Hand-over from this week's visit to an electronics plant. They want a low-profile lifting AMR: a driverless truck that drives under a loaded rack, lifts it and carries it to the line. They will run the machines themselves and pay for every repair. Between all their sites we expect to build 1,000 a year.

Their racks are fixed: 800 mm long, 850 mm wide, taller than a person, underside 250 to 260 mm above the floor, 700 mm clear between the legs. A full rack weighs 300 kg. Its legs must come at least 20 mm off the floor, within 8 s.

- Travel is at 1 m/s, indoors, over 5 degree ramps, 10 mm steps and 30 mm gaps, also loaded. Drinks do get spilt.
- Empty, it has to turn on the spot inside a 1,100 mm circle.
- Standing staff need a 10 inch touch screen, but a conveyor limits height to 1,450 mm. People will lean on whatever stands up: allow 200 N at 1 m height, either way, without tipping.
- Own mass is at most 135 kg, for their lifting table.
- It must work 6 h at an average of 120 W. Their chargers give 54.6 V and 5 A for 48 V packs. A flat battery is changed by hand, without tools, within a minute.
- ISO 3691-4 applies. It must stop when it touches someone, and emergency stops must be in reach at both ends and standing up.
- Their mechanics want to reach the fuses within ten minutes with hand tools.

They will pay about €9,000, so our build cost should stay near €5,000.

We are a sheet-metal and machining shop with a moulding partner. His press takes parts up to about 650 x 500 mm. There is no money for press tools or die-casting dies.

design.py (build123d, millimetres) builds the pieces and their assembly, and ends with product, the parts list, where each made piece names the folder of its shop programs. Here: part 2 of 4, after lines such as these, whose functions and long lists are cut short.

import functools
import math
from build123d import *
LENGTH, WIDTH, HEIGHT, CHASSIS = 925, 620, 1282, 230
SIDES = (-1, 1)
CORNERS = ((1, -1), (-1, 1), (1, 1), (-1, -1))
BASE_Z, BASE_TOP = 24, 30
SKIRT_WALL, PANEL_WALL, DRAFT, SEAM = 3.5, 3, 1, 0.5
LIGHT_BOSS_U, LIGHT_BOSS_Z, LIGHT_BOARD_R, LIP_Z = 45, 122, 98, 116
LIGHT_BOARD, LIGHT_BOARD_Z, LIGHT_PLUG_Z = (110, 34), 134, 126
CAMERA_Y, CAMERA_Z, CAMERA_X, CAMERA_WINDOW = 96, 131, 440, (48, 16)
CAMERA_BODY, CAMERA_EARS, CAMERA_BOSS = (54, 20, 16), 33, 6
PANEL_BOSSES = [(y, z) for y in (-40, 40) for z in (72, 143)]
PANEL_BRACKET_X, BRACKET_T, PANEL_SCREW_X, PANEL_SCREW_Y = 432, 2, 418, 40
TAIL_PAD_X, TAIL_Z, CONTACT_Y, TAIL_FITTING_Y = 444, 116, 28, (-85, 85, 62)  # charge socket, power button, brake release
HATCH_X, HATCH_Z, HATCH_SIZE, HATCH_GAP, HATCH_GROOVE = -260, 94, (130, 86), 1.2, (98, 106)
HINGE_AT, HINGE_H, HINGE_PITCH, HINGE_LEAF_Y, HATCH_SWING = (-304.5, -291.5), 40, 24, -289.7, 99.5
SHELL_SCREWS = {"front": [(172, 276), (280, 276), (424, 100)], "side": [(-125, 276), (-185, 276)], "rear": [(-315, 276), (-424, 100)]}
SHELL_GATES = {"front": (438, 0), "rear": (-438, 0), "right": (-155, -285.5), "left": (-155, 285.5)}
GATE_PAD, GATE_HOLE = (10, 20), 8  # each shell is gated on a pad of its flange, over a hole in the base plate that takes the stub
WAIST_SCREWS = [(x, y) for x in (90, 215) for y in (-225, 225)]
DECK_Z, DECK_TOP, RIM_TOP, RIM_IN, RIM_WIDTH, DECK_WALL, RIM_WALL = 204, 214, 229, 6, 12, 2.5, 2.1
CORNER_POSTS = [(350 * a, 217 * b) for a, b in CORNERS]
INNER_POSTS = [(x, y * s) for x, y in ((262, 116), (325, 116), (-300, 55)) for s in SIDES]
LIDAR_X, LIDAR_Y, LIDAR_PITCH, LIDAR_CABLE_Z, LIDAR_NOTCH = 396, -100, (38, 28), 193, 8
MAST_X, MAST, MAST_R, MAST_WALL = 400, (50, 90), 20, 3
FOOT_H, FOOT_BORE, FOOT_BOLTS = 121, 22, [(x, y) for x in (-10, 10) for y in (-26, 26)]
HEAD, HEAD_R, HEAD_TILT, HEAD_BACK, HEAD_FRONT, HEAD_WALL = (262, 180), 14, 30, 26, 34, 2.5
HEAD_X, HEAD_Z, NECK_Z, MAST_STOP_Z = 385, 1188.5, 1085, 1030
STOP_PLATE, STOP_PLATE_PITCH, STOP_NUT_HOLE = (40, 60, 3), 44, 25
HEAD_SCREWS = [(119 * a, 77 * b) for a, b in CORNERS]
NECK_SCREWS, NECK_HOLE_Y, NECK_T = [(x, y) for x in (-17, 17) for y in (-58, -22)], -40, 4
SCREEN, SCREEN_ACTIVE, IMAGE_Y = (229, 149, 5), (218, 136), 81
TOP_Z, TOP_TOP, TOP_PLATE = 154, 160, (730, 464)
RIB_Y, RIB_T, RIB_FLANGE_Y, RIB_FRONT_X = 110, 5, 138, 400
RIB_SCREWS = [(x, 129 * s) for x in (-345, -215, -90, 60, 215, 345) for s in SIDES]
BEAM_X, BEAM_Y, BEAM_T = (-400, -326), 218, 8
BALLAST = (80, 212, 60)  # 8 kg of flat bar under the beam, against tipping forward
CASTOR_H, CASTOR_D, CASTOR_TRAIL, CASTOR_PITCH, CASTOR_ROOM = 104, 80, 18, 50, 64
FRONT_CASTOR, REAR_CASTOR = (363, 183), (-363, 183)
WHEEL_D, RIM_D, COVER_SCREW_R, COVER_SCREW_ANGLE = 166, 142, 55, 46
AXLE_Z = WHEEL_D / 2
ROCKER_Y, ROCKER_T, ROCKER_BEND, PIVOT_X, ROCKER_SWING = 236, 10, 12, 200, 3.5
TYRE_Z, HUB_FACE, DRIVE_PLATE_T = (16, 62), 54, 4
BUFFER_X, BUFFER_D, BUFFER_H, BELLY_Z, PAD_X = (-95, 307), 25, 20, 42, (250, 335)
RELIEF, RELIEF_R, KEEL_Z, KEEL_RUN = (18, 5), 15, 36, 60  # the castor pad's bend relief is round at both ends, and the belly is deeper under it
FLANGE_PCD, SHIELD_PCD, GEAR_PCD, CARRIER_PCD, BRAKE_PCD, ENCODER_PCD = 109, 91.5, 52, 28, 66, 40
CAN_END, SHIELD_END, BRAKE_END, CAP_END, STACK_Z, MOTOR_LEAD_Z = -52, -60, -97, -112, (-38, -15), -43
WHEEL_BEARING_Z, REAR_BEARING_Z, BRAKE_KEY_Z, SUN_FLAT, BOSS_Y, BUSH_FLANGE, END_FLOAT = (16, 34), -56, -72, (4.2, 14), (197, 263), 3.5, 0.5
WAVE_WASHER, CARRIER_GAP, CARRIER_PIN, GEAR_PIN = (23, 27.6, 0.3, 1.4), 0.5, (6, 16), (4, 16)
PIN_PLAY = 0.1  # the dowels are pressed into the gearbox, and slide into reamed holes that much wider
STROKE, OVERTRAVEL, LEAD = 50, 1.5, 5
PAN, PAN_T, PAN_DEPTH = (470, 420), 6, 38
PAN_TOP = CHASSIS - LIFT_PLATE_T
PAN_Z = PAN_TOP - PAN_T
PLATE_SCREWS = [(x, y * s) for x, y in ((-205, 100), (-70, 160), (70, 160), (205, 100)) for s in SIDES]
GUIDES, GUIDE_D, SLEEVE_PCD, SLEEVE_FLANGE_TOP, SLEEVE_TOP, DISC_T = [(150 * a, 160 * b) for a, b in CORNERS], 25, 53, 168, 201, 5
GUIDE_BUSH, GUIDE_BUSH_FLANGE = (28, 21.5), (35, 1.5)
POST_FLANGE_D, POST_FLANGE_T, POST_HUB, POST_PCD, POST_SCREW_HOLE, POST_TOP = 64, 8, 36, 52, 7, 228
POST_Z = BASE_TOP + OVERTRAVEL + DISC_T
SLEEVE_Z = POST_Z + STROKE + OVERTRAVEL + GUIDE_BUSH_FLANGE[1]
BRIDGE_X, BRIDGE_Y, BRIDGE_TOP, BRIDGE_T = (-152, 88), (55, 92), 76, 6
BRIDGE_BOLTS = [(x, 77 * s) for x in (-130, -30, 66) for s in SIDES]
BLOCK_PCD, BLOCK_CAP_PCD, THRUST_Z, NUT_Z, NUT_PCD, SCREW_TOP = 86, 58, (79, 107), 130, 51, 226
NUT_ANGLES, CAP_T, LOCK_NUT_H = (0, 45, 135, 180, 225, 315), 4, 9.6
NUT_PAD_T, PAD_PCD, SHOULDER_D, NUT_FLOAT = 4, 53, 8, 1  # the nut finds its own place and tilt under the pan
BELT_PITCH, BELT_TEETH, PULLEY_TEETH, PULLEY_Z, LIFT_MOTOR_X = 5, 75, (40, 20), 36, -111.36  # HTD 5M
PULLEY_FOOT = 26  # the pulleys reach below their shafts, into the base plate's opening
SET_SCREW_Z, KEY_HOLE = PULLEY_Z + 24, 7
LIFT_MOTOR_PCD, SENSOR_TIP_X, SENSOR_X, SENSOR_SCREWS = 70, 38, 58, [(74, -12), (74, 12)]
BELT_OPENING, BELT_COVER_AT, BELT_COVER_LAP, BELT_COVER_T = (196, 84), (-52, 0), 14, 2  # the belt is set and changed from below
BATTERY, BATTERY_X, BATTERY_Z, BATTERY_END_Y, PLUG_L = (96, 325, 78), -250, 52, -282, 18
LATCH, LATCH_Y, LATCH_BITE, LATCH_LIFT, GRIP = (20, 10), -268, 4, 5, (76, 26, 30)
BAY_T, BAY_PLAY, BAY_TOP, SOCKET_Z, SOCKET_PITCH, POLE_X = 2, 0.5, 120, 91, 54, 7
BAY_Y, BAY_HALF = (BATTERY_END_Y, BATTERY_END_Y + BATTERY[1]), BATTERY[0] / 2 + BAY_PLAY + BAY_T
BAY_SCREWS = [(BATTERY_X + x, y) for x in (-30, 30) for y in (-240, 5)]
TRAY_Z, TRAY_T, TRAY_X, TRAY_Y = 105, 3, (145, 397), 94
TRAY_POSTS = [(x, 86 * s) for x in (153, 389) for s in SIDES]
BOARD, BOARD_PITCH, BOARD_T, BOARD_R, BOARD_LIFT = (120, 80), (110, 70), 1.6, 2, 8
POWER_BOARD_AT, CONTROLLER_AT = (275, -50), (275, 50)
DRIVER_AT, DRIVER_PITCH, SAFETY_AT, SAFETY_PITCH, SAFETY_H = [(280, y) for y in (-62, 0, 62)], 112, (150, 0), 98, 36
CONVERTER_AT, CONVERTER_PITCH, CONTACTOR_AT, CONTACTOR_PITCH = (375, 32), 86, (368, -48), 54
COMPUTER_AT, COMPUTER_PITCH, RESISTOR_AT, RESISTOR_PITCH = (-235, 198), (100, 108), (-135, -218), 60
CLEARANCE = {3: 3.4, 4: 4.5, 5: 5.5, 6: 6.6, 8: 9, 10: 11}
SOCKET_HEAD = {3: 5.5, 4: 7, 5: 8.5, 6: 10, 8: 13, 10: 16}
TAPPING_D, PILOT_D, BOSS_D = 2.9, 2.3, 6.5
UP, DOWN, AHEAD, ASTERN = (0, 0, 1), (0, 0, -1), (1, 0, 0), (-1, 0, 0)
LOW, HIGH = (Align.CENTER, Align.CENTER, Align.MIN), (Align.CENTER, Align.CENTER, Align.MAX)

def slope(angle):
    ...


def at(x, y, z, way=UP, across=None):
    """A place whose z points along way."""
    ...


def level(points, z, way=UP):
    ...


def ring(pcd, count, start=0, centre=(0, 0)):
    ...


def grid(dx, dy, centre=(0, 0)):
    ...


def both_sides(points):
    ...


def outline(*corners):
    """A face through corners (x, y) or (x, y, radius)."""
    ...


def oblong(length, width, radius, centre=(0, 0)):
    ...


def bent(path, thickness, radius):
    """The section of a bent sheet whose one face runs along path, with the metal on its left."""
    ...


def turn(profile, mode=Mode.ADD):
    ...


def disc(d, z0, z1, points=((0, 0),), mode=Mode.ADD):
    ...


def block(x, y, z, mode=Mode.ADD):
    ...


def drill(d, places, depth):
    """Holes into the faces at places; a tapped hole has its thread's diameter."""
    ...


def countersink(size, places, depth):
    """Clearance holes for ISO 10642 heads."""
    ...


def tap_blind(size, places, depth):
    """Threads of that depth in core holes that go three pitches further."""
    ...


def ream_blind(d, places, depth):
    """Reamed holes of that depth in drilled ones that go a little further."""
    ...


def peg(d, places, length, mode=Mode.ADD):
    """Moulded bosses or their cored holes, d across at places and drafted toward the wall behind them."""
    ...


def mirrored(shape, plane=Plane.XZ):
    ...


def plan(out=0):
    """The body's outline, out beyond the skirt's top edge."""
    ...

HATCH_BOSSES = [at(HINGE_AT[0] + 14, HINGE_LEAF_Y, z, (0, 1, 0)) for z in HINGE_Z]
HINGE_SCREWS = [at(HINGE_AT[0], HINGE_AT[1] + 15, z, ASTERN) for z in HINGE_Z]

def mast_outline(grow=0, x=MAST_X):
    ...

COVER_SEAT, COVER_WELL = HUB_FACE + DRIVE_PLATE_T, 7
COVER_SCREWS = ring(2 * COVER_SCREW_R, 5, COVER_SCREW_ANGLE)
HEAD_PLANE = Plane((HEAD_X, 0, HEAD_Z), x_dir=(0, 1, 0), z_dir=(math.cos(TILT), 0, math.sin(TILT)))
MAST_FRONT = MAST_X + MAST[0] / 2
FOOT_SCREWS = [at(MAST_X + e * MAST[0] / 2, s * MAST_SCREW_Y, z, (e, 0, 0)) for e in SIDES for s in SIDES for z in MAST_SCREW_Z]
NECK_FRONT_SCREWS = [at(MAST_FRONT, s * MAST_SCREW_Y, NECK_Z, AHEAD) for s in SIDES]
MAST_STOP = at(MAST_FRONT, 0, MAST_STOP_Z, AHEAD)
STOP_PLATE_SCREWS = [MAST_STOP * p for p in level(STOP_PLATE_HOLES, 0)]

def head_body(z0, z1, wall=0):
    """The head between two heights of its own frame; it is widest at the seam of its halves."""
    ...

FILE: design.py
def make_head_bezel():
    with BuildPart() as bezel:
        add(head_body(HEAD_BACK, HEAD_FRONT))
        add(head_body(HEAD_BACK, HEAD_FRONT - HEAD_WALL, HEAD_WALL), mode=Mode.SUBTRACT)
        peg(BOSS_D, level(HEAD_SCREWS, HEAD_BACK - 6, DOWN), HEAD_FRONT - HEAD_BACK + 5)
        peg(PILOT_D, level(HEAD_SCREWS, HEAD_BACK - 6, DOWN), 10, Mode.SUBTRACT)
        extrude(Pos(0, 0, HEAD_BACK) * oblong(SCREEN_ACTIVE[0] + 1, SCREEN_ACTIVE[1] + 1, 2), HEAD_FRONT, mode=Mode.SUBTRACT)
        drill(6, [at(0, IMAGE_Y, HEAD_FRONT)], HEAD_WALL)
    return bezel.part


RIB_TABS, TAB_LENGTH = (-290, -170, 170, 290), 30
BATTERY_WINDOW = (2 * BAY_HALF + 5, BATTERY[2] + 5.5, 4, (BATTERY_X, BATTERY_Z + BATTERY[2] / 2 - 1.25))  # its top keeps the pack down
BUFFERS = both_sides([(x, ROCKER_Y + ROCKER_T / 2) for x in BUFFER_X])
PANEL_SCREWS = [(a * PANEL_SCREW_X, b * PANEL_SCREW_Y) for a, b in CORNERS]
DRIVER_SCREWS = [p for centre in DRIVER_AT for p in ring(DRIVER_PITCH, 2, 0, centre)]
CONVERTER_SCREWS, CONTACTOR_SCREWS = ring(CONVERTER_PITCH, 2, 90, CONVERTER_AT), ring(CONTACTOR_PITCH, 2, 90, CONTACTOR_AT)
COMPUTER_SCREWS, RESISTOR_SCREWS = grid(*COMPUTER_PITCH, COMPUTER_AT), ring(RESISTOR_PITCH, 2, 90, RESISTOR_AT)
UNIT_SCREWS = DRIVER_SCREWS + CONVERTER_SCREWS + CONTACTOR_SCREWS + COMPUTER_SCREWS + RESISTOR_SCREWS + ring(SAFETY_PITCH, 2, 90, SAFETY_AT)
SKIRT_SCREWS = both_sides(sum(SHELL_SCREWS.values(), []))
BELT_COVER_SCREWS = grid(160, BELT_OPENING[1] + BELT_COVER_LAP, BELT_COVER_AT)


def make_base_plate():
    t = BASE_TOP - BASE_Z
    with BuildPart() as base:
        with BuildSketch(Plane.XY.offset(BASE_Z)):
            add(plan(-4.7))
            for s in SIDES:
                half = [(66, 121, 10), (66, 226, 4), (77, 238, 4), (77, WIDTH)]
                add(outline(*[(x, s * y, *r) for x, y, *r in half], *[(-x, s * y, *r) for x, y, *r in half[::-1]]), mode=Mode.SUBTRACT)
            with Locations(*both_sides([FRONT_CASTOR, REAR_CASTOR])):
                Circle(CASTOR_ROOM, mode=Mode.SUBTRACT)
            with Locations(*both_sides([(x, RIB_Y + RIB_T / 2) for x in RIB_TABS])):
                Rectangle(TAB_LENGTH + 0.6, RIB_T + 0.6, mode=Mode.SUBTRACT)
            add(oblong(*BELT_OPENING, 12, BELT_COVER_AT), mode=Mode.SUBTRACT)
        extrude(amount=t)
        drill(4, level(SKIRT_SCREWS + PANEL_SCREWS + UNIT_SCREWS + BAY_SCREWS + TRAY_POSTS + BELT_COVER_SCREWS, BASE_TOP), t)
        drill(6, level(BUFFERS + BRIDGE_BOLTS, BASE_TOP), t)
        drill(GATE_HOLE, level(SHELL_GATES.values(), BASE_TOP), t)
    return base.part


def make_belt_cover():
    with BuildPart() as cover:
        extrude(Pos(0, 0, BASE_Z) * oblong(*[size + 2 * BELT_COVER_LAP for size in BELT_OPENING], 20, BELT_COVER_AT), -BELT_COVER_T)
        drill(CLEARANCE[4], level(BELT_COVER_SCREWS, BASE_Z), BELT_COVER_T)
    return cover.part


@functools.cache
def make_right_rib():
    end, bend_z = TOP_PLATE[0] / 2, TOP_Z - 2 * RIB_T
    with BuildPart() as rib:
        with BuildSketch(Plane.XZ.offset(RIB_Y)):
            add(outline((BEAM_X[0], BASE_TOP), (RIB_FRONT_X, BASE_TOP), (RIB_FRONT_X, 90, 10), (end, bend_z - 6), (end, bend_z), (-end, bend_z),
                        (-end, CASTOR_H + BEAM_T + 0.2), (BEAM_X[1], CASTOR_H + BEAM_T + 0.2), (BEAM_X[1], CASTOR_H), (BEAM_X[0], CASTOR_H)))
            with Locations(*[(x, BASE_TOP) for x in RIB_TABS]):
                Rectangle(TAB_LENGTH, 2 * RIB_T)
            with Locations((PIVOT_X, AXLE_Z)):
                Circle(15.15, mode=Mode.SUBTRACT)
            add([oblong(*BATTERY_WINDOW), oblong(44, 90, 12, (68, 89)), oblong(90, 26, 12, (305, 121)), oblong(60, 60, 12, (-135, 80))], mode=Mode.SUBTRACT)
        extrude(amount=RIB_T)
        extrude(Plane.YZ * bent([(-RIB_Y, bend_z - 2), (-RIB_Y, TOP_Z), (-RIB_FLANGE_Y, TOP_Z)], RIB_T, RIB_T), end, both=True)
        drill(5, level([p for p in RIB_SCREWS if p[1] < 0], TOP_Z), RIB_T)
    return rib.part


def make_left_rib():
    return mirrored(make_right_rib())


def castor_screws(x, y):
    return grid(CASTOR_PITCH, CASTOR_PITCH, (x, y))


def make_castor_beam():
    with BuildPart() as beam:
        extrude(Pos(0, 0, CASTOR_H) * oblong(BEAM_X[1] - BEAM_X[0], 2 * BEAM_Y, 8, (sum(BEAM_X) / 2, 0)), BEAM_T)
        drill(6, level(both_sides(castor_screws(*REAR_CASTOR)), CASTOR_H + BEAM_T), BEAM_T)
    return beam.part


def make_ballast():
    with BuildPart() as bar:
        with Locations((sum(BEAM_X) / 2, 0, CASTOR_H)):
            Box(*BALLAST, align=HIGH)
    return bar.part


SHAFT_SHOULDER, SHAFT_END, SHAFT_THREAD = BOSS_Y[0] - BUSH_FLANGE - END_FLOAT / 2, BOSS_Y[1] + BUSH_FLANGE + END_FLOAT / 2, 14
SHAFT_HALF = [(32, RIB_Y), (30, RIB_Y), (30, SHAFT_SHOULDER), (24.95, SHAFT_SHOULDER), (24.95, SHAFT_END, 1), (0, SHAFT_END)]  # the ribs are welded against its first shoulder
CROSS_SHAFT = [(d, -z, *c) for d, z, *c in SHAFT_HALF[::-1]] + SHAFT_HALF


def make_cross_shaft():
    with BuildPart() as shaft:
        turn(CROSS_SHAFT)
        tap_blind(6, [at(0, 0, SHAFT_END), at(0, 0, -SHAFT_END, DOWN)], SHAFT_THREAD)
    return shaft.part


SLEEVE_SCREWS = [p for centre in GUIDES for p in ring(SLEEVE_PCD, 4, 45, centre)]
WAIST_POSTS = WAIST_SCREWS + [(-x, -y) for x, y in WAIST_SCREWS]


def make_top_plate():
    t = TOP_TOP - TOP_Z
    with BuildPart() as plate:
        with BuildSketch(Plane.XY.offset(TOP_Z)):
            RectangleRounded(*TOP_PLATE, 15)
            add([oblong(485, 192, 20, (87.5, 0)), oblong(150, 84, 15, (-270, 0))], mode=Mode.SUBTRACT)
            for s in SIDES:
                add([oblong(120, 160, 15, (0, s * 230)), oblong(70, 50, 15, (265, s * 175))], mode=Mode.SUBTRACT)
            add(oblong(84, 50, 15, (-280, 175)), mode=Mode.SUBTRACT)
            with Locations(*GUIDES):
                Circle(20.15, mode=Mode.SUBTRACT)
        extrude(amount=t)
        drill(CLEARANCE[5], level(RIB_SCREWS, TOP_TOP), t)
        drill(4, level(WAIST_POSTS, TOP_TOP), t)
        drill(5, level(SLEEVE_SCREWS, TOP_TOP), t)
        countersink(6, level(CORNER_POSTS + INNER_POSTS, TOP_Z, DOWN), t)
    return plate.part


# ---- Rockers and wheel drives ----
FLANGE_SCREWS, SHIELD_SCREWS, GEAR_SCREWS = ring(FLANGE_PCD, 6, 30), ring(SHIELD_PCD, 4, 45), ring(GEAR_PCD, 4, 45)
BRAKE_SCREWS, ENCODER_SCREWS, CAP_SCREWS = ring(BRAKE_PCD, 3, 60), ring(ENCODER_PCD, 2, 90), ring(SHIELD_PCD, 2, 90)
CARRIER_PINS, GEAR_PINS, GEAR_PIN_Z = ring(CARRIER_PCD, 6), ring(GEAR_PCD, 2), 2
HUB_SCREWS = ring(2 * COVER_SCREW_R, 5, COVER_SCREW_ANGLE + 36)
BOSS_OD, PILOT, CIRCLIP_Z = 42, 86, WHEEL_BEARING_Z[1] + 10


def drive_place(side):
    return at(0, side * ROCKER_Y, AXLE_Z, (0, side, 0))


def over_buffer(x):
    """The height of the rocker's edge that meets the buffer at x at the end of its swing."""
    reach = abs(x - PIVOT_X) + BUFFER_D / 2
    return AXLE_Z - (AXLE_Z - BASE_TOP - BUFFER_H - reach * slope(ROCKER_SWING)) * math.cos(math.radians(ROCKER_SWING))


@functools.cache
def make_right_rocker():
    (tail, nose), (tail_z, nose_z) = BUFFER_X, map(over_buffer, BUFFER_X)
    bend_z, bend_y, (x, y) = CASTOR_H - ROCKER_BEND, ROCKER_Y - ROCKER_BEND, FRONT_CASTOR
    keel = [(PIVOT_X - KEEL_RUN, BELLY_Z), (PIVOT_X, KEEL_Z), (PAD_X[0], KEEL_Z)]
    relief = [(PAD_X[0], bend_z), (PAD_X[0], bend_z - RELIEF[1], RELIEF[1]), (PAD_X[0] - RELIEF[0], bend_z - RELIEF[1], RELIEF_R)]
    with BuildPart() as rocker:
        with BuildSketch(Plane.XZ.offset(ROCKER_Y)):
            add(outline((tail - 18, tail_z, 3), (-40, tail_z), (0, BELLY_Z), *keel, (nose - 27, BELLY_Z, 10), (nose - 16, nose_z, 6), (nose + 17, nose_z, 3), (PAD_X[1], nose_z + 12, 6), (PAD_X[1], bend_z),
                        *relief, (PAD_X[0] - 26, 126, 15), (0, 134), (tail - 18, 100, 10)))
            with Locations((0, AXLE_Z)):
                Circle(62)
                Circle(PILOT / 2 + 0.15, mode=Mode.SUBTRACT)
            with Locations((PIVOT_X, AXLE_Z)):
                Circle(BOSS_OD / 2 + 0.15, mode=Mode.SUBTRACT)
        extrude(amount=ROCKER_T)
        extrude(Plane.YZ.offset(PAD_X[0]) * bent([(-ROCKER_Y, bend_z - 4), (-ROCKER_Y, CASTOR_H), (4 - bend_y, CASTOR_H)], ROCKER_T, ROCKER_BEND), PAD_X[1] - PAD_X[0])
        pad = [(PAD_X[0], bend_y), (PAD_X[1], bend_y), (PAD_X[1], y + 33, 4), (x + 33, y + 33, 8), (x + 33, y - 33, 8), (x - 40, y - 33, 15), (PAD_X[0], y + 17, 15)]
        extrude(Pos(0, 0, CASTOR_H) * outline(*[(a, -b, *r) for a, b, *r in pad[::-1]]), ROCKER_T, dir=UP)
        drill(5, [drive_place(-1) * p for p in level(FLANGE_SCREWS, ROCKER_T)], ROCKER_T)
        drill(6, level(castor_screws(x, -y), CASTOR_H + ROCKER_T), ROCKER_T)
    return rocker.part


def make_left_rocker():
    return mirrored(make_right_rocker())


BOSS_L = BOSS_Y[1] - BOSS_Y[0]
BOSS_BORE, BOSS_COLLAR, BOSS_SEAT = 32, 48, ROCKER_Y - BOSS_Y[0]  # the collar lies on the rocker for welding
ROCKER_BOSS = [(BOSS_BORE, 0, 0.5), (BOSS_COLLAR, 0), (BOSS_COLLAR, BOSS_SEAT), (BOSS_OD, BOSS_SEAT), (BOSS_OD, BOSS_L, 0.5), (BOSS_BORE, BOSS_L, 0.5)]
STUB_D = 74.98  # the wheel bearings' standing rings slide on; their turning rings are pressed into the hub
WHEEL_SPACER = [(75.3, WHEEL_BEARING_Z[0] + 10), (81, WHEEL_BEARING_Z[0] + 10), (81, WHEEL_BEARING_Z[1]), (75.3, WHEEL_BEARING_Z[1])]
DRIVE_HOUSING = [(85.05, CAN_END, 0.5), (98, CAN_END, 0.5), (98, -8), (120, -8, 0.5), (120, 0, 0.5), (PILOT, 0), (PILOT, ROCKER_T, 0.5), (81, ROCKER_T), (81, WHEEL_BEARING_Z[0]), (STUB_D, WHEEL_BEARING_Z[0]),
                 (STUB_D, CIRCLIP_Z), (72, CIRCLIP_Z), (72, CIRCLIP_Z + 2.65), (STUB_D, CIRCLIP_Z + 2.65), (STUB_D, 53, 0.5), (62.05, 53, 0.5), (62.05, 10), (18, 10), (18, 9), (22, 9), (22, 2), (27, 2), (27, 1),
                 (32.02, 1), (32.02, -8, 0.5),
                 (81.5, -8), (81.5, STACK_Z[1]), (85.05, STACK_Z[1])]
WASHER_Z = REAR_BEARING_Z - WAVE_WASHER[3]  # the rear bearing floats, and a wave washer presses the rotor toward the front one
END_SHIELD = [(22, SHIELD_END), (98, SHIELD_END, 0.5), (98, CAN_END), (85, CAN_END), (85, -48, 0.5), (28.02, -48, 0.5), (28.02, WASHER_Z), (22, WASHER_Z)]
ROTOR_COLLAR, ENCODER_SEAT_Z = (-13, -8), -82
HUB_SEAT_D, HUB_KNURL = 17.06, (-38, -20)  # a straight knurl keeps the hub fast when it is hot
ROTOR_SHAFT = [(0, -106), (7.97, -106, 0.5), (7.97, ENCODER_SEAT_Z), (9.98, ENCODER_SEAT_Z, 0.5), (9.98, REAR_BEARING_Z - 1), (12.01, REAR_BEARING_Z - 1, 0.5), (12.01, REAR_BEARING_Z + 8), (HUB_SEAT_D, REAR_BEARING_Z + 8, 0.5), (HUB_SEAT_D, ROTOR_COLLAR[0]),
               (20, ROTOR_COLLAR[0]), (20, ROTOR_COLLAR[1]), (15.01, ROTOR_COLLAR[1]), (15.01, 1.5, 0.5), (9.98, 1.5), (9.98, 26, 0.5), (0, 26)]
ROTOR_HUB = [(17, STACK_Z[0], 0.5), (50.95, STACK_Z[0], 0.5), (50.95, STACK_Z[1]), (55, STACK_Z[1]), (55, ROTOR_COLLAR[0]), (17, ROTOR_COLLAR[0], 0.5)]
WHEEL_HUB = [(94.97, TYRE_Z[0], 0.5), (RIM_D, TYRE_Z[0]), (RIM_D, TYRE_Z[1] - 2), (132, TYRE_Z[1] - 2, 0.5), (132, HUB_FACE), (94.97, HUB_FACE, 0.5), (94.97, WHEEL_BEARING_Z[1]), (89, WHEEL_BEARING_Z[1]),
             (89, WHEEL_BEARING_Z[0] + 10), (94.97, WHEEL_BEARING_Z[0] + 10)]
KEY, KEY_DEPTH = (3, 3, 10), 1.8  # DIN 6885 A


def make_rocker_boss():
    with BuildPart() as boss:
        turn(ROCKER_BOSS)
    return boss.part


def make_wheel_spacer():
    with BuildPart() as spacer:
        turn(WHEEL_SPACER)
    return spacer.part


def make_drive_housing():
    with BuildPart() as housing:
        turn(DRIVE_HOUSING)
        drill(CLEARANCE[5], level(FLANGE_SCREWS, 0), 8)
        drill(CLEARANCE[4], level(GEAR_SCREWS, 10), 18)
        ream_blind(GEAR_PIN[0] + PIN_PLAY, level(GEAR_PINS, 10), 10 - GEAR_PIN_Z)
        tap_blind(3, level(SHIELD_SCREWS, CAN_END, DOWN), 9)
        drill(8, [at(49, 0, MOTOR_LEAD_Z, AHEAD)], 9)
    return housing.part


def make_end_shield():
    with BuildPart() as shield:
        turn(END_SHIELD)
        drill(CLEARANCE[3], level(SHIELD_SCREWS, SHIELD_END, DOWN), CAN_END - SHIELD_END)
        drill(3, level(CAP_SCREWS, SHIELD_END, DOWN), CAN_END - SHIELD_END)
        drill(4, level(BRAKE_SCREWS, SHIELD_END, DOWN), 12)
    return shield.part


def key_seat(radius, z, size, depth):
    """A round-ended key, sunk by depth in the +x side of a shaft."""
    with BuildPart() as seat:
        with BuildSketch(Plane((radius - depth, 0, z), x_dir=UP, z_dir=AHEAD)):
            SlotOverall(size[2], size[0])
        extrude(amount=size[1])
    return seat.part


def make_rotor_shaft():
    with BuildPart() as shaft:
        turn(ROTOR_SHAFT)
        add(key_seat(5, BRAKE_KEY_Z, KEY, KEY_DEPTH), mode=Mode.SUBTRACT)
        block((SUN_FLAT[0], 6), (-5, 5), (SUN_FLAT[1], 30), Mode.SUBTRACT)  # drives the sun gear
    return shaft.part


def make_rotor_hub():
    with BuildPart() as hub:
        turn(ROTOR_HUB)
    return hub.part


CAP_FLANGE, CAP_ROOT_R = 2.5, 0.8  # the round at the flange's root ends at the screws' heads
CAP_FACE = [(0, CAP_END), (83.2, CAP_END, 1), (84.4, SHIELD_END - CAP_FLANGE, CAP_ROOT_R), (98, SHIELD_END - CAP_FLANGE), (98, SHIELD_END)]


def lead_slot(length=20):
    """The way out for the leads of brake and encoder; its edges lean 3 degrees."""
    with BuildPart() as slot:
        extrude(Plane.YZ.offset(36) * outline((-3.5, CAP_END + 5, 2), (3.5, CAP_END + 5, 2), (6, SHIELD_END), (-6, SHIELD_END)), length)
    return slot.part


def make_brake_cap():
    with BuildPart() as cap:
        turn([*CAP_FACE, (80.4, SHIELD_END), (79.2, CAP_END + 2, 0.5), (0, CAP_END + 2)])
        add(lead_slot(), mode=Mode.SUBTRACT)
        with BuildSketch(Plane.XY.offset(SHIELD_END)), PolarLocations(SHIELD_PCD / 2 + 3, 4, 45):  # clear of the end shield's screws
            RectangleRounded(12.4, 8, 2)
        extrude(amount=-CAP_FLANGE - CAP_ROOT_R, taper=1, mode=Mode.SUBTRACT)
        drill(CLEARANCE[3], level(CAP_SCREWS, SHIELD_END), CAP_FLANGE)
    return cap.part


def make_wheel_hub():
    with BuildPart() as hub:
        turn(WHEEL_HUB)
        tap_blind(5, level(HUB_SCREWS, HUB_FACE), 11)
        tap_blind(3, level(COVER_SCREWS, HUB_FACE), 8)
    return hub.part


def make_drive_plate():
    """Screwed to the hub; it slides on the carrier's pins, so that the gearbox gives torque and takes no thrust."""
    with BuildPart() as plate:
        disc(131.6, HUB_FACE, COVER_SEAT)
        disc(22, HUB_FACE, COVER_SEAT, ring(70, 5, COVER_SCREW_ANGLE), Mode.SUBTRACT)
        drill(CLEARANCE[5], level(HUB_SCREWS, COVER_SEAT), DRIVE_PLATE_T)
        drill(CARRIER_PIN[0] + PIN_PLAY, level(CARRIER_PINS, COVER_SEAT), DRIVE_PLATE_T)
        drill(CLEARANCE[4], level(COVER_SCREWS, COVER_SEAT), DRIVE_PLATE_T)
    return plate.part


# ---- Lift ----
BLOCK_SCREWS, BLOCK_CAP_SCREWS = ring(BLOCK_PCD, 4, 45), ring(BLOCK_CAP_PCD, 4)
NUT_SCREWS = [ring(NUT_PCD, 1, a)[0] for a in NUT_ANGLES]
LIFT_MOTOR_SCREWS = ring(LIFT_MOTOR_PCD, 4, 45, (LIFT_MOTOR_X, 0))
BLOCK_FLANGE, SENSOR_Z, SENSOR_T = 8, (NUT_Z + 4, NUT_Z + 4 + STROKE), 3
BEARING_BLOCK = [(41, BRIDGE_TOP - 5), (50, BRIDGE_TOP - 5, 0.5), (50, BRIDGE_TOP), (100, BRIDGE_TOP, 0.5), (100, BRIDGE_TOP + BLOCK_FLANGE, 0.5), (69, BRIDGE_TOP + BLOCK_FLANGE), (69, THRUST_Z[1], 0.5),
                 (46.99, THRUST_Z[1], 0.5), (46.99, THRUST_Z[0]), (41, THRUST_Z[0])]
NUT_TOP, PAD_SCREWS, POST_SCREWS = PAN_Z - NUT_PAD_T, ring(PAD_PCD, 3), ring(POST_PCD, 4, 45)
NUT_PAD = (30, 68)
NUT_HOUSING = [(40.05, NUT_Z, 0.5), (74, NUT_Z, 0.5), (74, NUT_Z + 8), (NUT_PAD[1], NUT_Z + 8), (NUT_PAD[1], NUT_TOP, 0.5), (40.05, NUT_TOP, 0.5)]
POST_THREAD, POST_D, POST_SEAT_D, POST_SEAT_Z = 14, GUIDE_D - 0.05, 22, PAN_Z - POST_FLANGE_T
GUIDE_POST = [(0, POST_Z), (POST_D, POST_Z, 0.5), (POST_D, POST_SEAT_Z), (POST_SEAT_D + 0.04, POST_SEAT_Z), (POST_SEAT_D + 0.04, POST_TOP, 1), (0, POST_TOP)]
POST_FLANGE = [(POST_SEAT_D, POST_SEAT_Z), (POST_FLANGE_D, POST_SEAT_Z, 0.5), (POST_FLANGE_D, PAN_Z, 0.5), (POST_HUB, PAN_Z), (POST_HUB, POST_TOP, 0.5), (POST_SEAT_D, POST_TOP)]
BUSH_SEATS = (SLEEVE_Z + GUIDE_BUSH[1], SLEEVE_TOP - GUIDE_BUSH[1])
GUIDE_SLEEVE = [(GUIDE_BUSH[0], SLEEVE_Z, 0.5), (40, SLEEVE_Z, 0.5), (40, TOP_TOP), (66, TOP_TOP, 0.5), (66, SLEEVE_FLANGE_TOP, 0.5), (40, SLEEVE_FLANGE_TOP), (40, SLEEVE_TOP, 0.5),
                (GUIDE_BUSH[0], SLEEVE_TOP, 0.5), (GUIDE_BUSH[0], BUSH_SEATS[1]), (26, BUSH_SEATS[1]), (26, BUSH_SEATS[0]), (GUIDE_BUSH[0], BUSH_SEATS[0])]


def make_lift_bridge():
    top, foot = BRIDGE_Y
    under = BRIDGE_TOP - BRIDGE_T
    with BuildPart() as bridge:
        path = [(-foot, BASE_TOP), (BRIDGE_T - top, BASE_TOP), (BRIDGE_T - top, under), (top - BRIDGE_T, under), (top - BRIDGE_T, BASE_TOP), (foot, BASE_TOP)]
        extrude(Plane.YZ.offset(BRIDGE_X[0]) * bent(path, BRIDGE_T, BRIDGE_T), BRIDGE_X[1] - BRIDGE_X[0])
        ends = [(BRIDGE_X[0] - 1.5 * BRIDGE_T, BASE_TOP + 3), (BRIDGE_X[0] - 1.5 * BRIDGE_T, under), (BRIDGE_X[1] + 1.5 * BRIDGE_T, under), (BRIDGE_X[1] + 1.5 * BRIDGE_T, BASE_TOP + 3)]
        extrude(Plane.XZ * bent(ends, BRIDGE_T, BRIDGE_T), top - 2 * BRIDGE_T - 1, both=True)  # the flaps guard the belt
        drill(KEY_HOLE, [at(ends[0][0] - BRIDGE_T, 0, SET_SCREW_Z, ASTERN), at(ends[-1][0] + BRIDGE_T, 0, SET_SCREW_Z, AHEAD)], BRIDGE_T)  # for the pulleys' set screws
        drill(50.3, [at(0, 0, BRIDGE_TOP)], BRIDGE_T)
        with BuildSketch(Plane.XY.offset(under)):  # the motor slides 2 each way to tension the belt
            with Locations((LIFT_MOTOR_X, 0)):
                SlotCenterToCenter(4, 50.3)
            with Locations(*LIFT_MOTOR_SCREWS):
                SlotCenterToCenter(4, CLEARANCE[5])
        extrude(amount=BRIDGE_T, mode=Mode.SUBTRACT)
        drill(6, level(BLOCK_SCREWS, BRIDGE_TOP), BRIDGE_T)
        drill(4, level(SENSOR_SCREWS, BRIDGE_TOP), BRIDGE_T)
        drill(CLEARANCE[6], level(BRIDGE_BOLTS, BASE_TOP + BRIDGE_T), BRIDGE_T)
    return bridge.part


def make_bearing_block():
    with BuildPart() as housing:
        turn(BEARING_BLOCK)
        drill(CLEARANCE[6], level(BLOCK_SCREWS, BRIDGE_TOP + BLOCK_FLANGE), BLOCK_FLANGE)
        tap_blind(4, level(BLOCK_CAP_SCREWS, THRUST_Z[1]), 10)
    return housing.part


def make_bearing_cap():
    with BuildPart() as cap:
        disc(72, THRUST_Z[1], THRUST_Z[1] + CAP_T)
        disc(41, THRUST_Z[1], THRUST_Z[1] + CAP_T, mode=Mode.SUBTRACT)
        countersink(4, level(BLOCK_CAP_SCREWS, THRUST_Z[1] + CAP_T), CAP_T)
    return cap.part


def make_nut_housing():
    with BuildPart() as housing:
        turn(NUT_HOUSING)
        tap_blind(6, level(NUT_SCREWS, NUT_Z, DOWN) + level(PAD_SCREWS, NUT_TOP), 13)
    return housing.part


def make_nut_pad():
    """Of 90 Shore A; it gives where screw and guides aren't in line, and keeps moments off the nut."""
    with BuildPart() as pad:
        disc(NUT_PAD[1], NUT_TOP, PAN_Z)
        disc(NUT_PAD[0], NUT_TOP, PAN_Z, mode=Mode.SUBTRACT)
        drill(SHOULDER_D + 0.5, level(PAD_SCREWS, PAN_Z), NUT_PAD_T)
    return pad.part


def make_lift_pan():
    with BuildPart() as pan:
        for plane, across, along in ((Plane.YZ, PAN[1], PAN[0]), (Plane.XZ, PAN[0], PAN[1])):
            inner = across / 2 - PAN_T
            path = [(-inner, PAN_TOP - PAN_DEPTH), (-inner, PAN_Z), (inner, PAN_Z), (inner, PAN_TOP - PAN_DEPTH)]
            extrude(plane * bent(path, PAN_T, PAN_T), along / 2 - 3 * PAN_T, both=True)
        extrude(Pos(0, 0, PAN_Z) * oblong(PAN[0] - 4 * PAN_T, PAN[1] - 4 * PAN_T, 3), PAN_T)
        drill(30, [at(0, 0, PAN_TOP)], PAN_T)
        drill(70, level([(150 * s, 0) for s in SIDES], PAN_TOP), PAN_T)
        drill(SHOULDER_D + 2 * NUT_FLOAT, level(PAD_SCREWS, PAN_TOP), PAN_T)
        drill(POST_HUB + 1, level(GUIDES, PAN_TOP), PAN_T)  # the posts find their places in the bushes before they are screwed fast
        drill(POST_SCREW_HOLE, level([(x + u, y + v) for x, y in GUIDES for u, v in POST_SCREWS], PAN_TOP), PAN_T)
        drill(6, level(PLATE_SCREWS, PAN_TOP), PAN_T)
    return pan.part


def make_guide_post():
    with BuildPart() as post:
        turn(GUIDE_POST)
        tap_blind(6, [at(0, 0, POST_Z, DOWN)], POST_THREAD)
    return post.part

def make_post_flange():
    with BuildPart() as flange:
        turn(POST_FLANGE)
        drill(6, level(POST_SCREWS, PAN_Z), POST_FLANGE_T)
    return flange.part


def make_guide_sleeve():
    with BuildPart() as sleeve:
        turn(GUIDE_SLEEVE)
        drill(CLEARANCE[5], level(ring(SLEEVE_PCD, 4, 45), SLEEVE_FLANGE_TOP), SLEEVE_FLANGE_TOP - TOP_TOP)
    return sleeve.part


def make_stop_disc():
    with BuildPart() as stop:
        disc(36, 0, DISC_T)
        countersink(6, [at(0, 0, 0, DOWN)], DISC_T)
    return stop.part


def make_sensor_bracket():
    with BuildPart() as bracket:
        extrude(Plane.XZ * bent([(SENSOR_X, SENSOR_Z[1] + 12), (SENSOR_X, BRIDGE_TOP), (BRIDGE_X[1] - 4, BRIDGE_TOP)], SENSOR_T, SENSOR_T), 20, both=True)
        drill(8.2, [at(SENSOR_X + SENSOR_T, 0, z, AHEAD) for z in SENSOR_Z], SENSOR_T)
        drill(CLEARANCE[4], level(SENSOR_SCREWS, BRIDGE_TOP + SENSOR_T), SENSOR_T)
    return bracket.part


# ---- Carriers of the electrics and the mast ----
BOARD_POSTS = grid(*BOARD_PITCH, POWER_BOARD_AT) + grid(*BOARD_PITCH, CONTROLLER_AT)
BOARD_Z = TRAY_Z + TRAY_T + BOARD_LIFT
SOCKET_SCREWS = [at(BATTERY_X + s * SOCKET_PITCH / 2, BAY_Y[1], SOCKET_Z, (0, -1, 0)) for s in SIDES]
SOCKET_AT = at(BATTERY_X, BAY_Y[1] + BAY_T, SOCKET_Z, (0, 1, 0))
POLES = [at(BATTERY_X + s * POLE_X, BAY_Y[1] + PLUG_L, SOCKET_Z, (0, 1, 0)) for s in SIDES]
CONTACT_RELIEF = (4.6, 2)
CHARGE_CONTACT = [(0, -16), (6, -16, 0.7), (6, -CONTACT_RELIEF[1]), (CONTACT_RELIEF[0], -CONTACT_RELIEF[1]), (CONTACT_RELIEF[0], 0), (22, 0), (22, 7, 1), (0, 7)]
NECK_X = MAST_FRONT - MAST_WALL


def make_battery_bay():
    floor = BATTERY_Z - BAY_T
    with BuildPart() as bay:
        walls = [(BATTERY_X - BAY_HALF, BAY_TOP), (BATTERY_X - BAY_HALF, floor), (BATTERY_X + BAY_HALF, floor), (BATTERY_X + BAY_HALF, BAY_TOP)]
        extrude(Plane.XZ.offset(-BAY_Y[0]) * bent(walls, BAY_T, BAY_T), BAY_Y[0] - BAY_Y[1] + 8)
        extrude(Plane.YZ.offset(BATTERY_X) * bent([(BAY_Y[1] - 20, floor), (BAY_Y[1] + BAY_T, floor), (BAY_Y[1] + BAY_T, SOCKET_Z + 22)], BAY_T, BAY_T), 42, both=True)
        extrude(Plane.XZ.offset(-BAY_Y[1]) * oblong(36, 20, 3, (BATTERY_X, SOCKET_Z)), -BAY_T, mode=Mode.SUBTRACT)
        extrude(Pos(0, 0, floor) * oblong(LATCH[0] + 6, LATCH[1] + 2, 1, (BATTERY_X, LATCH_Y + LATCH[1] / 2 + 0.7)), BAY_T, mode=Mode.SUBTRACT)  # for the pack's latch
        drill(CLEARANCE[4], SOCKET_SCREWS, BAY_T)
        drill(CLEARANCE[4], level(BAY_SCREWS, BATTERY_Z), BAY_T)
        drill(3, HINGE_SCREWS, 7)
    return bay.part


def make_board_tray():
    with BuildPart() as tray:
        with BuildSketch(Plane.XY.offset(TRAY_Z)):
            add(oblong(TRAY_X[1] - TRAY_X[0], 2 * TRAY_Y, 6, (sum(TRAY_X) / 2, 0)))
            add([oblong(42, 160, 10, (360, 0)), oblong(52, 140, 10, (181, 0)), oblong(84, 14, 6, (275, 0))], mode=Mode.SUBTRACT)
        extrude(amount=TRAY_T)
        drill(CLEARANCE[4], level(TRAY_POSTS, TRAY_Z + TRAY_T), TRAY_T)
        drill(3, level(BOARD_POSTS, TRAY_Z + TRAY_T), TRAY_T)
    return tray.part


def make_panel_bracket():
    with BuildPart() as bracket:
        extrude(Plane.XZ * bent([(PANEL_SCREW_X - 8, BASE_TOP), (PANEL_BRACKET_X, BASE_TOP), (PANEL_BRACKET_X, 150)], BRACKET_T, BRACKET_T), 52, both=True)
        extrude(Plane.YZ.offset(PANEL_BRACKET_X) * oblong(80, 36, 8, (0, TAIL_Z)), -BRACKET_T, mode=Mode.SUBTRACT)
        drill(CLEARANCE[3], [at(PANEL_BRACKET_X, y, z, AHEAD) for y, z in PANEL_BOSSES], BRACKET_T)
        drill(CLEARANCE[4], level([p for p in PANEL_SCREWS if p[0] > 0], BASE_TOP + BRACKET_T), BRACKET_T)
    return bracket.part


def make_charge_contact():
    with BuildPart() as contact:
        turn(CHARGE_CONTACT)
    return contact.part


def circuit_board(size, holes, d):
    with BuildPart() as board:
        extrude(oblong(*size, BOARD_R), BOARD_T)
        drill(d, level(holes, BOARD_T), BOARD_T)
    return board.part


LIGHT_BOARD_HOLES = [(s * LIGHT_BOSS_U, LIGHT_BOSS_Z - LIGHT_BOARD_Z) for s in SIDES]


def make_light_board():
    return circuit_board(LIGHT_BOARD, LIGHT_BOARD_HOLES, 3.2)


def make_power_board():
    return circuit_board(BOARD, grid(*BOARD_PITCH), 3.2)


def make_controller_board():
    return circuit_board(BOARD, grid(*BOARD_PITCH), 3.2)


def foot_section():
    with BuildSketch() as section:
        add(mast_outline(-MAST_WALL - 0.2, 0))
        Circle(FOOT_BORE / 2, mode=Mode.SUBTRACT)
    return section.sketch


def make_mast_foot():
    with BuildPart() as foot:
        extrude(Pos(MAST_X, 0, DECK_TOP) * foot_section(), FOOT_H)
        tap_blind(8, level([(MAST_X + x, y) for x, y in FOOT_BOLTS], DECK_TOP, DOWN), 18)
        tap_blind(4, [p * Pos(0, 0, -MAST_WALL - 0.2) for p in FOOT_SCREWS], 9)
    return foot.part


def make_neck_bracket():
    knee, tip = HEAD_Z - (NECK_X - HEAD_X) / slope(HEAD_TILT), HEAD_PLANE.from_local_coords((0, -10, 0))
    with BuildPart() as bracket:
        extrude(Plane.XZ * bent([(NECK_X, MAST_STOP_Z - STOP_PLATE[1] / 2), (NECK_X, knee), (tip.X, tip.Z)], NECK_T, NECK_T), 24, both=True)
        drill(4, [p * Pos(0, 0, -MAST_WALL) for p in NECK_FRONT_SCREWS + STOP_PLATE_SCREWS] + [HEAD_PLANE.location * p for p in level(NECK_SCREWS, 0)], NECK_T)
        drill(STOP_NUT_HOLE, [MAST_STOP * Pos(0, 0, -MAST_WALL)], NECK_T)
        drill(20, [HEAD_PLANE.location * at(0, NECK_HOLE_Y, 0)], NECK_T)
    return bracket.part


# ---- Bought parts, to their catalogue sizes ----
def turned(profile):
    with BuildPart() as part:
        turn(profile)
    return part.part


def tube(bore, d, z0, z1):
    return turned([(bore, z0), (d, z0), (d, z1), (bore, z1)])


def hexagon(flats, z0, z1, mode=Mode.ADD):
    with BuildSketch() as face:
        RegularPolygon(flats / 2, 6, major_radius=False)
    extrude(Pos(0, 0, z0) * face.sketch, z1 - z0, mode=mode)


def screw(kind, d, length):
    tip = [(0, -length), (d, -length, min(0.12 * d, 0.6))]
    head = {"ISO4762": lambda: [(d, 0), (SOCKET_HEAD[d], 0), (SOCKET_HEAD[d], d, 0.1 * d), (0, d)],
            "ISO7380": lambda: [(d, 0), (1.9 * d, 0), (1.9 * d, 0.1 * d), (1.5 * d, 0.38 * d), (0.85 * d, 0.55 * d), (0, 0.55 * d)],
            "ISO10642": lambda: [(d, -0.62 * d), (2.24 * d, 0), (0, 0)],
            "TAPPING": lambda: [(d, 0), (5.5, 0), (5.5, 1.4), (3.6, 2.4), (0, 2.4)]}[kind]()
    with BuildPart() as part:
        turn(([(0, -length), (0.6, -length), (d, 2.3 - length)] if kind == "TAPPING" else tip) + head)
        hexagon((0.8 if kind == "ISO4762" else 0.6) * d, head[-1][1] - 0.42 * d, head[-1][1], Mode.SUBTRACT)
    return part.part


def nut(d, flats, height):
    with BuildPart() as part:
        hexagon(flats, 0, height)
        disc(d, 0, height, mode=Mode.SUBTRACT)
    return part.part


def standoff(d, flats, height, stud):
    with BuildPart() as part:
        hexagon(flats, 0, height)
        disc(d, -stud, 0)
        drill(d, [at(0, 0, height)], min(height - 1.5, 10))
    return part.part


def inner_ring(bore, d, width, race=0):
    """The balls of a floating bearing are drawn as a rib of its outer ring, which runs race deep in the inner one."""
    land = bore + 0.32 * (d - bore)
    groove = [(land, width / 3), (land - 2 * race, width / 3), (land - 2 * race, 2 * width / 3), (land, 2 * width / 3)] * bool(race)
    return turned([(bore, 0, 0.3), (land, 0), *groove, (land, width), (bore, width, 0.3)])


def outer_ring(bore, d, width, race=0):
    land = bore + 0.32 * (d - bore) + 0.6
    balls = [(land, 2 * width / 3 - 0.02), (land - 2 * race, 2 * width / 3 - 0.02), (land - 2 * race, width / 3 + 0.02), (land, width / 3 + 0.02)] * bool(race)
    return turned([(land, 0), (d, 0, 0.3), (d, width, 0.3), (land, width), *balls])


def hub_keyway(radius, width, height, z):
    block((0, radius + height), (-width / 2, width / 2), z, Mode.SUBTRACT)


def make_wheel_circlip():  # DIN 471, 75 x 2.5
    with BuildPart() as clip:
        turn([(72, CIRCLIP_Z), (81, CIRCLIP_Z), (81, CIRCLIP_Z + 2.5), (72, CIRCLIP_Z + 2.5)])
        block((30, 45), (-3, 3), (40, 60), Mode.SUBTRACT)
    return clip.part


def make_stator():
    with BuildPart() as stator:
        turn([(63, STACK_Z[0]), (85, STACK_Z[0]), (85, STACK_Z[1]), (63, STACK_Z[1])])
        turn([(64, STACK_Z[0] - 8), (80.6, STACK_Z[0] - 8, 1), (80.6, STACK_Z[1] + 5.5, 2), (64, STACK_Z[1] + 5.5, 1)])
    return stator.part


def make_gear_ring():
    with BuildPart() as case:
        turn([(17, 10), (62, 10, 0.5), (62, 50, 0.5), (45.5, 50), (45.5, 13), (17, 13)])
        drill(4, level(GEAR_SCREWS + GEAR_PINS, 10, DOWN), 10)
    return case.part


def make_gear_carrier():
    face = HUB_FACE - CARRIER_GAP
    with BuildPart() as carrier:
        turn([(17, 13.2), (45, 13.2), (45, 50), (40, 50), (40, face), (0, face), (0, 28), (17, 28)])
        drill(CARRIER_PIN[0], level(CARRIER_PINS, COVER_SEAT + 1), CARRIER_PIN[1])
    return carrier.part


def dowel(d, length):
    return turned([(0, 0), (d + 0.01, 0, 0.5), (d + 0.01, length, 0.5), (0, length)])


def make_wave_washer():
    bore, d, t, high = WAVE_WASHER
    wave = lambda r: Edge.make_spline([(x, y, (high - t) / 2 * (1 + math.cos(3 * math.atan2(y, x)))) for x, y in ring(2 * r, 36)], periodic=True)
    with BuildPart() as washer:
        extrude(Face.make_surface_from_curves(wave(bore / 2), wave(d / 2)), t, dir=UP)
    return washer.part


def make_sun_gear():
    with BuildPart() as sun:
        turn([(10, 11, 1.2), (16.6, 11), (16.6, 27.8), (10, 27.8)])
        block((SUN_FLAT[0] + 0.03, 6), (-4, 4), (SUN_FLAT[1] + 0.5, 27.8))
    return sun.part


def make_brake():
    with BuildPart() as brake:
        disc(76, SHIELD_END - 5, SHIELD_END)
        disc(7, SHIELD_END - 11, SHIELD_END - 5, BRAKE_SCREWS)
        disc(76, BRAKE_END, SHIELD_END - 10.7)
        disc(19, BRAKE_END, SHIELD_END, mode=Mode.SUBTRACT)
        disc(4.3, BRAKE_END, SHIELD_END, BRAKE_SCREWS, Mode.SUBTRACT)
        drill(3, level(ENCODER_SCREWS, BRAKE_END, DOWN), 7)
    return brake.part


def make_brake_disc():
    with BuildPart() as rotor:
        turn([(10, SHIELD_END - 19), (18, SHIELD_END - 19), (18, SHIELD_END - 10.4), (57, SHIELD_END - 10.4), (57, SHIELD_END - 5.3), (10, SHIELD_END - 5.3, 0.3)])
        hub_keyway(5, KEY[0], 1.4, (BRAKE_END, SHIELD_END))
    return rotor.part


def make_encoder():
    with BuildPart() as case:
        extrude(Pos(0, 0, BRAKE_END) * oblong(10, ENCODER_PCD + 8, 4), -2)
        disc(32, BRAKE_END - 11, BRAKE_END)
        disc(26, BRAKE_END - 8.2, BRAKE_END - 1.8, mode=Mode.SUBTRACT)
        disc(9, BRAKE_END - 11, BRAKE_END, mode=Mode.SUBTRACT)
        drill(CLEARANCE[3], level(ENCODER_SCREWS, BRAKE_END), 2)
    return case.part


def make_castor_plate():
    with BuildPart() as plate:
        extrude(oblong(64, 64, 6), -4)
        turn([(0, -4), (46, -4), (46, -10), (16, -10), (16, -16.2), (24, -16.2), (24, -19), (0, -19)])
        drill(CLEARANCE[6], level(castor_screws(0, 0), 0), 4)
    return plate.part


CASTOR_AXLE = CASTOR_D / 2 - CASTOR_H


def make_castor_fork():
    with BuildPart() as fork:
        disc(52, -24, -10.1)
        extrude(Plane.XZ * outline((-24, -22), (16, -22), (10 - CASTOR_TRAIL, CASTOR_AXLE - 10, 8), (-10 - CASTOR_TRAIL, CASTOR_AXLE - 10, 8)), 4, both=True)
        turn([(0, -10), (16.2, -10), (16.2, -16.1), (24.4, -16.1), (24.4, -19.4), (0, -19.4)], Mode.SUBTRACT)
        drill(10.1, [at(-CASTOR_TRAIL, 5, CASTOR_AXLE, (0, 1, 0))], 10)
    return fork.part


def make_castor_wheels():
    half = [(0, 17), (CASTOR_D, 17, 2), (CASTOR_D, 4.2, 2), (10, 4.2)]
    return turned(half + [(d, -z, *c) for d, z, *c in half[::-1]])


SCREW_KEY, SCREW_KEY_DEPTH, PULLEY_L = (5, 5, 16), 3, 28
SCREW_KEY_Z = PULLEY_Z + 12


def make_ball_screw():
    with BuildPart() as shaft:
        turn([(0, PULLEY_Z), (15, PULLEY_Z, 0.5), (15, PULLEY_Z + PULLEY_L), (20, PULLEY_Z + PULLEY_L, 0.5), (20, THRUST_Z[1]), (25, THRUST_Z[1]), (25, SCREW_TOP, 1), (0, SCREW_TOP)])
        add(key_seat(7.5, SCREW_KEY_Z, SCREW_KEY, SCREW_KEY_DEPTH), mode=Mode.SUBTRACT)
    return shaft.part


def make_ball_nut():
    with BuildPart() as body:
        turn([(25.4, NUT_Z - 10), (62, NUT_Z - 10), (62, NUT_Z), (40, NUT_Z), (40, NUT_Z + 41, 0.8), (25.4, NUT_Z + 41)])
        block((-40, 40), (-24, 24), (0, CHASSIS), Mode.INTERSECT)
        drill(CLEARANCE[6], level(NUT_SCREWS, NUT_Z), 10)
    return body.part


def make_lock_nut():
    with BuildPart() as body:
        turn([(20, THRUST_Z[0] - LOCK_NUT_H), (32, THRUST_Z[0] - LOCK_NUT_H, 1), (32, THRUST_Z[0] - 1.5), (26, THRUST_Z[0]), (20, THRUST_Z[0])])
        with Locations((0, 0, THRUST_Z[0])), PolarLocations(16, 4):
            Box(4, 4, LOCK_NUT_H, align=HIGH, mode=Mode.SUBTRACT)
    return body.part


def make_lift_motor():
    with BuildPart() as motor:
        extrude(Pos(0, 0, BRIDGE_TOP) * oblong(60, 60, 4), 12)
        disc(58, BRIDGE_TOP, BRIDGE_TOP + 48)
        extrude(Pos(0, 0, BRIDGE_TOP + 48) * oblong(60, 60, 8), 56)
        disc(56, BRIDGE_TOP + 104, BRIDGE_TOP + 130)
        disc(50, BRIDGE_TOP - 3, BRIDGE_TOP)
        block((-16, 16), (-36, -28), (130, 146))
        drill(15.2, [at(0, 0, BRIDGE_TOP - 3, DOWN)], 23.2)
        drill(5, level(ring(LIFT_MOTOR_PCD, 4, 45), BRIDGE_TOP, DOWN), 11)
    return motor.part


def make_lift_motor_shaft():
    with BuildPart() as shaft:
        turn([(0, PULLEY_Z), (14, PULLEY_Z, 0.5), (14, PULLEY_Z + PULLEY_L), (15, PULLEY_Z + PULLEY_L), (15, BRIDGE_TOP + 20), (0, BRIDGE_TOP + 20)])
        add(key_seat(7, SCREW_KEY_Z, SCREW_KEY, SCREW_KEY_DEPTH), mode=Mode.SUBTRACT)
    return shaft.part


def pitch_radius(teeth):
    return teeth * BELT_PITCH / (2 * math.pi)


def pulley(teeth, bore, hub):
    tip = pitch_radius(teeth) - 0.572
    with BuildPart() as wheel:
        with BuildSketch(Plane.XY.offset(PULLEY_FOOT + 1.5)):
            Circle(tip)
            with PolarLocations(tip, teeth):
                RectangleRounded(4.32, 3.2, 1.4, mode=Mode.SUBTRACT)
        extrude(amount=27)
        for z in (0, 28.5):
            disc(2 * tip + 6, PULLEY_FOOT + z, PULLEY_FOOT + z + 1.5)
        disc(hub, PULLEY_Z + 20, PULLEY_Z + PULLEY_L)
        disc(bore, PULLEY_FOOT, PULLEY_Z + PULLEY_L, mode=Mode.SUBTRACT)
        hub_keyway(bore / 2, SCREW_KEY[0], 2.3, (0, 100))
        drill(4, [at(0, hub / 2, SET_SCREW_Z, (0, 1, 0))], hub / 2)
    return wheel.part


def make_lift_belt():
    """Two belts side by side, drawn as one, from their backs to the land between their teeth."""
    (r1, r2), span = map(pitch_radius, PULLEY_TEETH), -LIFT_MOTOR_X
    lean = math.asin((r1 - r2) / span)
    with BuildPart() as belt:
        for out, mode in ((1.17, Mode.ADD), (-0.57, Mode.SUBTRACT)):
            big, small = [(x - (r + out) * math.sin(lean), (r + out) * math.cos(lean)) for x, r in ((0, r1), (-span, r2))]
            with BuildSketch(Plane.XY.offset(PULLEY_FOOT + 6)):
                with BuildLine():
                    Line(small, big)
                    ThreePointArc(big, (r1 + out, 0), (big[0], -big[1]))
                    Line((big[0], -big[1]), (small[0], -small[1]))
                    ThreePointArc((small[0], -small[1]), (-span - r2 - out, 0), small)
                make_face()
            extrude(amount=18, mode=mode)
    return belt.part


def plug_section(grow=0):
    """The battery's plug; the cut corner lets it in one way round only."""
    x, y = 15 + grow, 7 + grow
    return outline((-x, -y), (x, -y), (x, y - 4), (x - 4, y), (-x, y))


LATCH_TAB_Z = BATTERY_Z + 24


def make_battery():
    """The fingers hook behind the lip of the upper pocket, and the thumb lifts the latch in the lower one."""
    top, half = BATTERY_Z + BATTERY[2], BATTERY[0] / 2
    across = lambda width: (BATTERY_X - width / 2, BATTERY_X + width / 2)
    with BuildPart() as pack:
        block(across(2 * half), BAY_Y, (BATTERY_Z, top))
        fillet(pack.edges().filter_by(Axis.Y), 8)
        chamfer(pack.faces().sort_by(Axis.Y)[-1].edges(), 3)
        for x in {x for x, y in BAY_SCREWS}:  # grooves over the bay's screws
            block((x - 6, x + 6), (BATTERY_END_Y + 12, BAY_Y[1]), (BATTERY_Z, BATTERY_Z + 3), Mode.SUBTRACT)
        extrude(SOCKET_AT * Pos(0, 0, -BAY_T) * plug_section(), PLUG_L)
        chamfer(pack.faces().sort_by(Axis.Y)[-1].edges(), 2)  # the plug is guided 8 before its poles meet
        drill(5, POLES, 9)
        drill(14, [p * Rot(180, 0, 0) for p in SOCKET_SCREWS], 6)
        block(across(GRIP[0]), (BATTERY_END_Y, BATTERY_END_Y + GRIP[2]), (top - 14 - GRIP[1], top - 14), Mode.SUBTRACT)
        block(across(GRIP[0]), (BATTERY_END_Y + 6, BATTERY_END_Y + GRIP[2]), (top - 14, top - 4), Mode.SUBTRACT)
        block(across(36), (BATTERY_END_Y, LATCH_Y - 2), (BATTERY_Z + 4, LATCH_TAB_Z), Mode.SUBTRACT)
        block(across(LATCH[0] + 0.4), (BATTERY_END_Y, LATCH_Y), (LATCH_TAB_Z, LATCH_TAB_Z + 4 + LATCH_LIFT), Mode.SUBTRACT)
        block(across(LATCH[0] + 0.4), (LATCH_Y - 0.1, LATCH_Y + LATCH[1] + 0.1), (BATTERY_Z, LATCH_TAB_Z + 4 + LATCH_LIFT), Mode.SUBTRACT)
    return pack.part


def make_battery_latch():
    """A sprung bolt with a thumb tab; its ramp rides over the bay's edge."""
    tip, back, top = BATTERY_Z - LATCH_BITE, LATCH_Y + LATCH[1], LATCH_TAB_Z + 4
    with BuildPart() as latch:
        side = outline((LATCH_Y, tip), (LATCH_Y + 1, tip), (back, BATTERY_Z + 0.5), (back, top), (BATTERY_END_Y + 1, top), (BATTERY_END_Y + 1, LATCH_TAB_Z), (LATCH_Y, LATCH_TAB_Z))
        extrude(Plane.YZ.offset(BATTERY_X) * side, LATCH[0] / 2, both=True)
    return latch.part


def make_battery_socket():
    depth = PLUG_L + 9
    with BuildPart() as socket:
        extrude(oblong(66, 24, 4), 8)
        extrude(oblong(42, 24, 4), depth)
        extrude(plug_section(0.3), PLUG_L - BAY_T + 0.5, mode=Mode.SUBTRACT)
        drill(4, level(ring(SOCKET_PITCH, 2), 8), 8)
        drill(5, level(ring(2 * POLE_X, 2), depth), depth)
    return socket.part


def make_hinge_base():
    (x, y), z0, z1 = HINGE_AT, HATCH_Z - HINGE_H / 2, HATCH_Z + HINGE_H / 2
    with BuildPart() as base:
        block((x, BATTERY_X - BAY_HALF), (y + 4.5, y + 22), (z0, z1))
        block((x - 1, x + 2), (y, y + 8), (HATCH_Z - 7, HATCH_Z + 7))
        disc(7, HATCH_Z - 7, HATCH_Z + 7, [HINGE_AT])
        disc(4, z0, z1, [HINGE_AT])
        countersink(3, HINGE_SCREWS, 5)
    return base.part


def make_hinge_leaf():
    (x, y), z0, z1 = HINGE_AT, HATCH_Z - HINGE_H / 2, HATCH_Z + HINGE_H / 2
    with BuildPart() as leaf:
        block((x, x + 20), (HINGE_LEAF_Y, HINGE_LEAF_Y + 2), (z0, z1))
        disc(7, z0, z1, [HINGE_AT])
        disc(12, HATCH_Z - 7.1, HATCH_Z + 7.1, [HINGE_AT], Mode.SUBTRACT)
        disc(4.05, z0, z1, [HINGE_AT], Mode.SUBTRACT)
        drill(3.2, [p * Pos(0, 0, 2) for p in HATCH_BOSSES], 2)
    return leaf.part


def unit(size, height, screws, flange=3):
    """A boxed unit on a flange with screw holes."""
    reach = [max(2 * max(abs(p[k]) for p in screws) + 9, size[k]) for k in (0, 1)]
    with BuildPart() as case:
        extrude(oblong(*reach, 3), flange)
        extrude(oblong(*size, 2), height)
        drill(CLEARANCE[4], level(screws, flange), flange)
    return case.part


def make_computer():
    with BuildPart() as computer:
        add(unit((120, 100), 48, grid(*COMPUTER_PITCH)))
        with Locations((0, 0, 48)), GridLocations(0, 8, 1, 11):
            Box(120, 5, 16, mode=Mode.SUBTRACT)
    return computer.part


def make_contactor():
    with BuildPart() as contactor:
        add(unit((36, 40), 30, ring(CONTACTOR_PITCH, 2, 90)))
        disc(8, 30, 36, [(0, -10), (0, 10)])
    return contactor.part


def make_lidar():
    with BuildPart() as lidar:
        extrude(oblong(48, 48, 5), -19)
        turn([(0, -33), (32, -33, 2), (34, -19), (0, -19)])
        drill(CLEARANCE[3], level(grid(*LIDAR_PITCH), 0), 19)
    return lidar.part


def make_stereo_camera():
    """Its front lies on z = 0, and its window stands through the panel."""
    with BuildPart() as camera:
        extrude(oblong(*CAMERA_BODY[:2], 4), -CAMERA_BODY[2])
        extrude(Pos(0, 0, -CAMERA_BOSS) * oblong(2 * CAMERA_EARS + 7, 8, 3), -3)
        extrude(oblong(*CAMERA_WINDOW, 7.9), PANEL_WALL - 0.3)
        drill(3.2, level(ring(2 * CAMERA_EARS, 2), -CAMERA_BOSS), 3)
        drill(7, level([(-15, 0), (0, 0), (15, 0)], PANEL_WALL - 0.3), 1)
    return camera.part
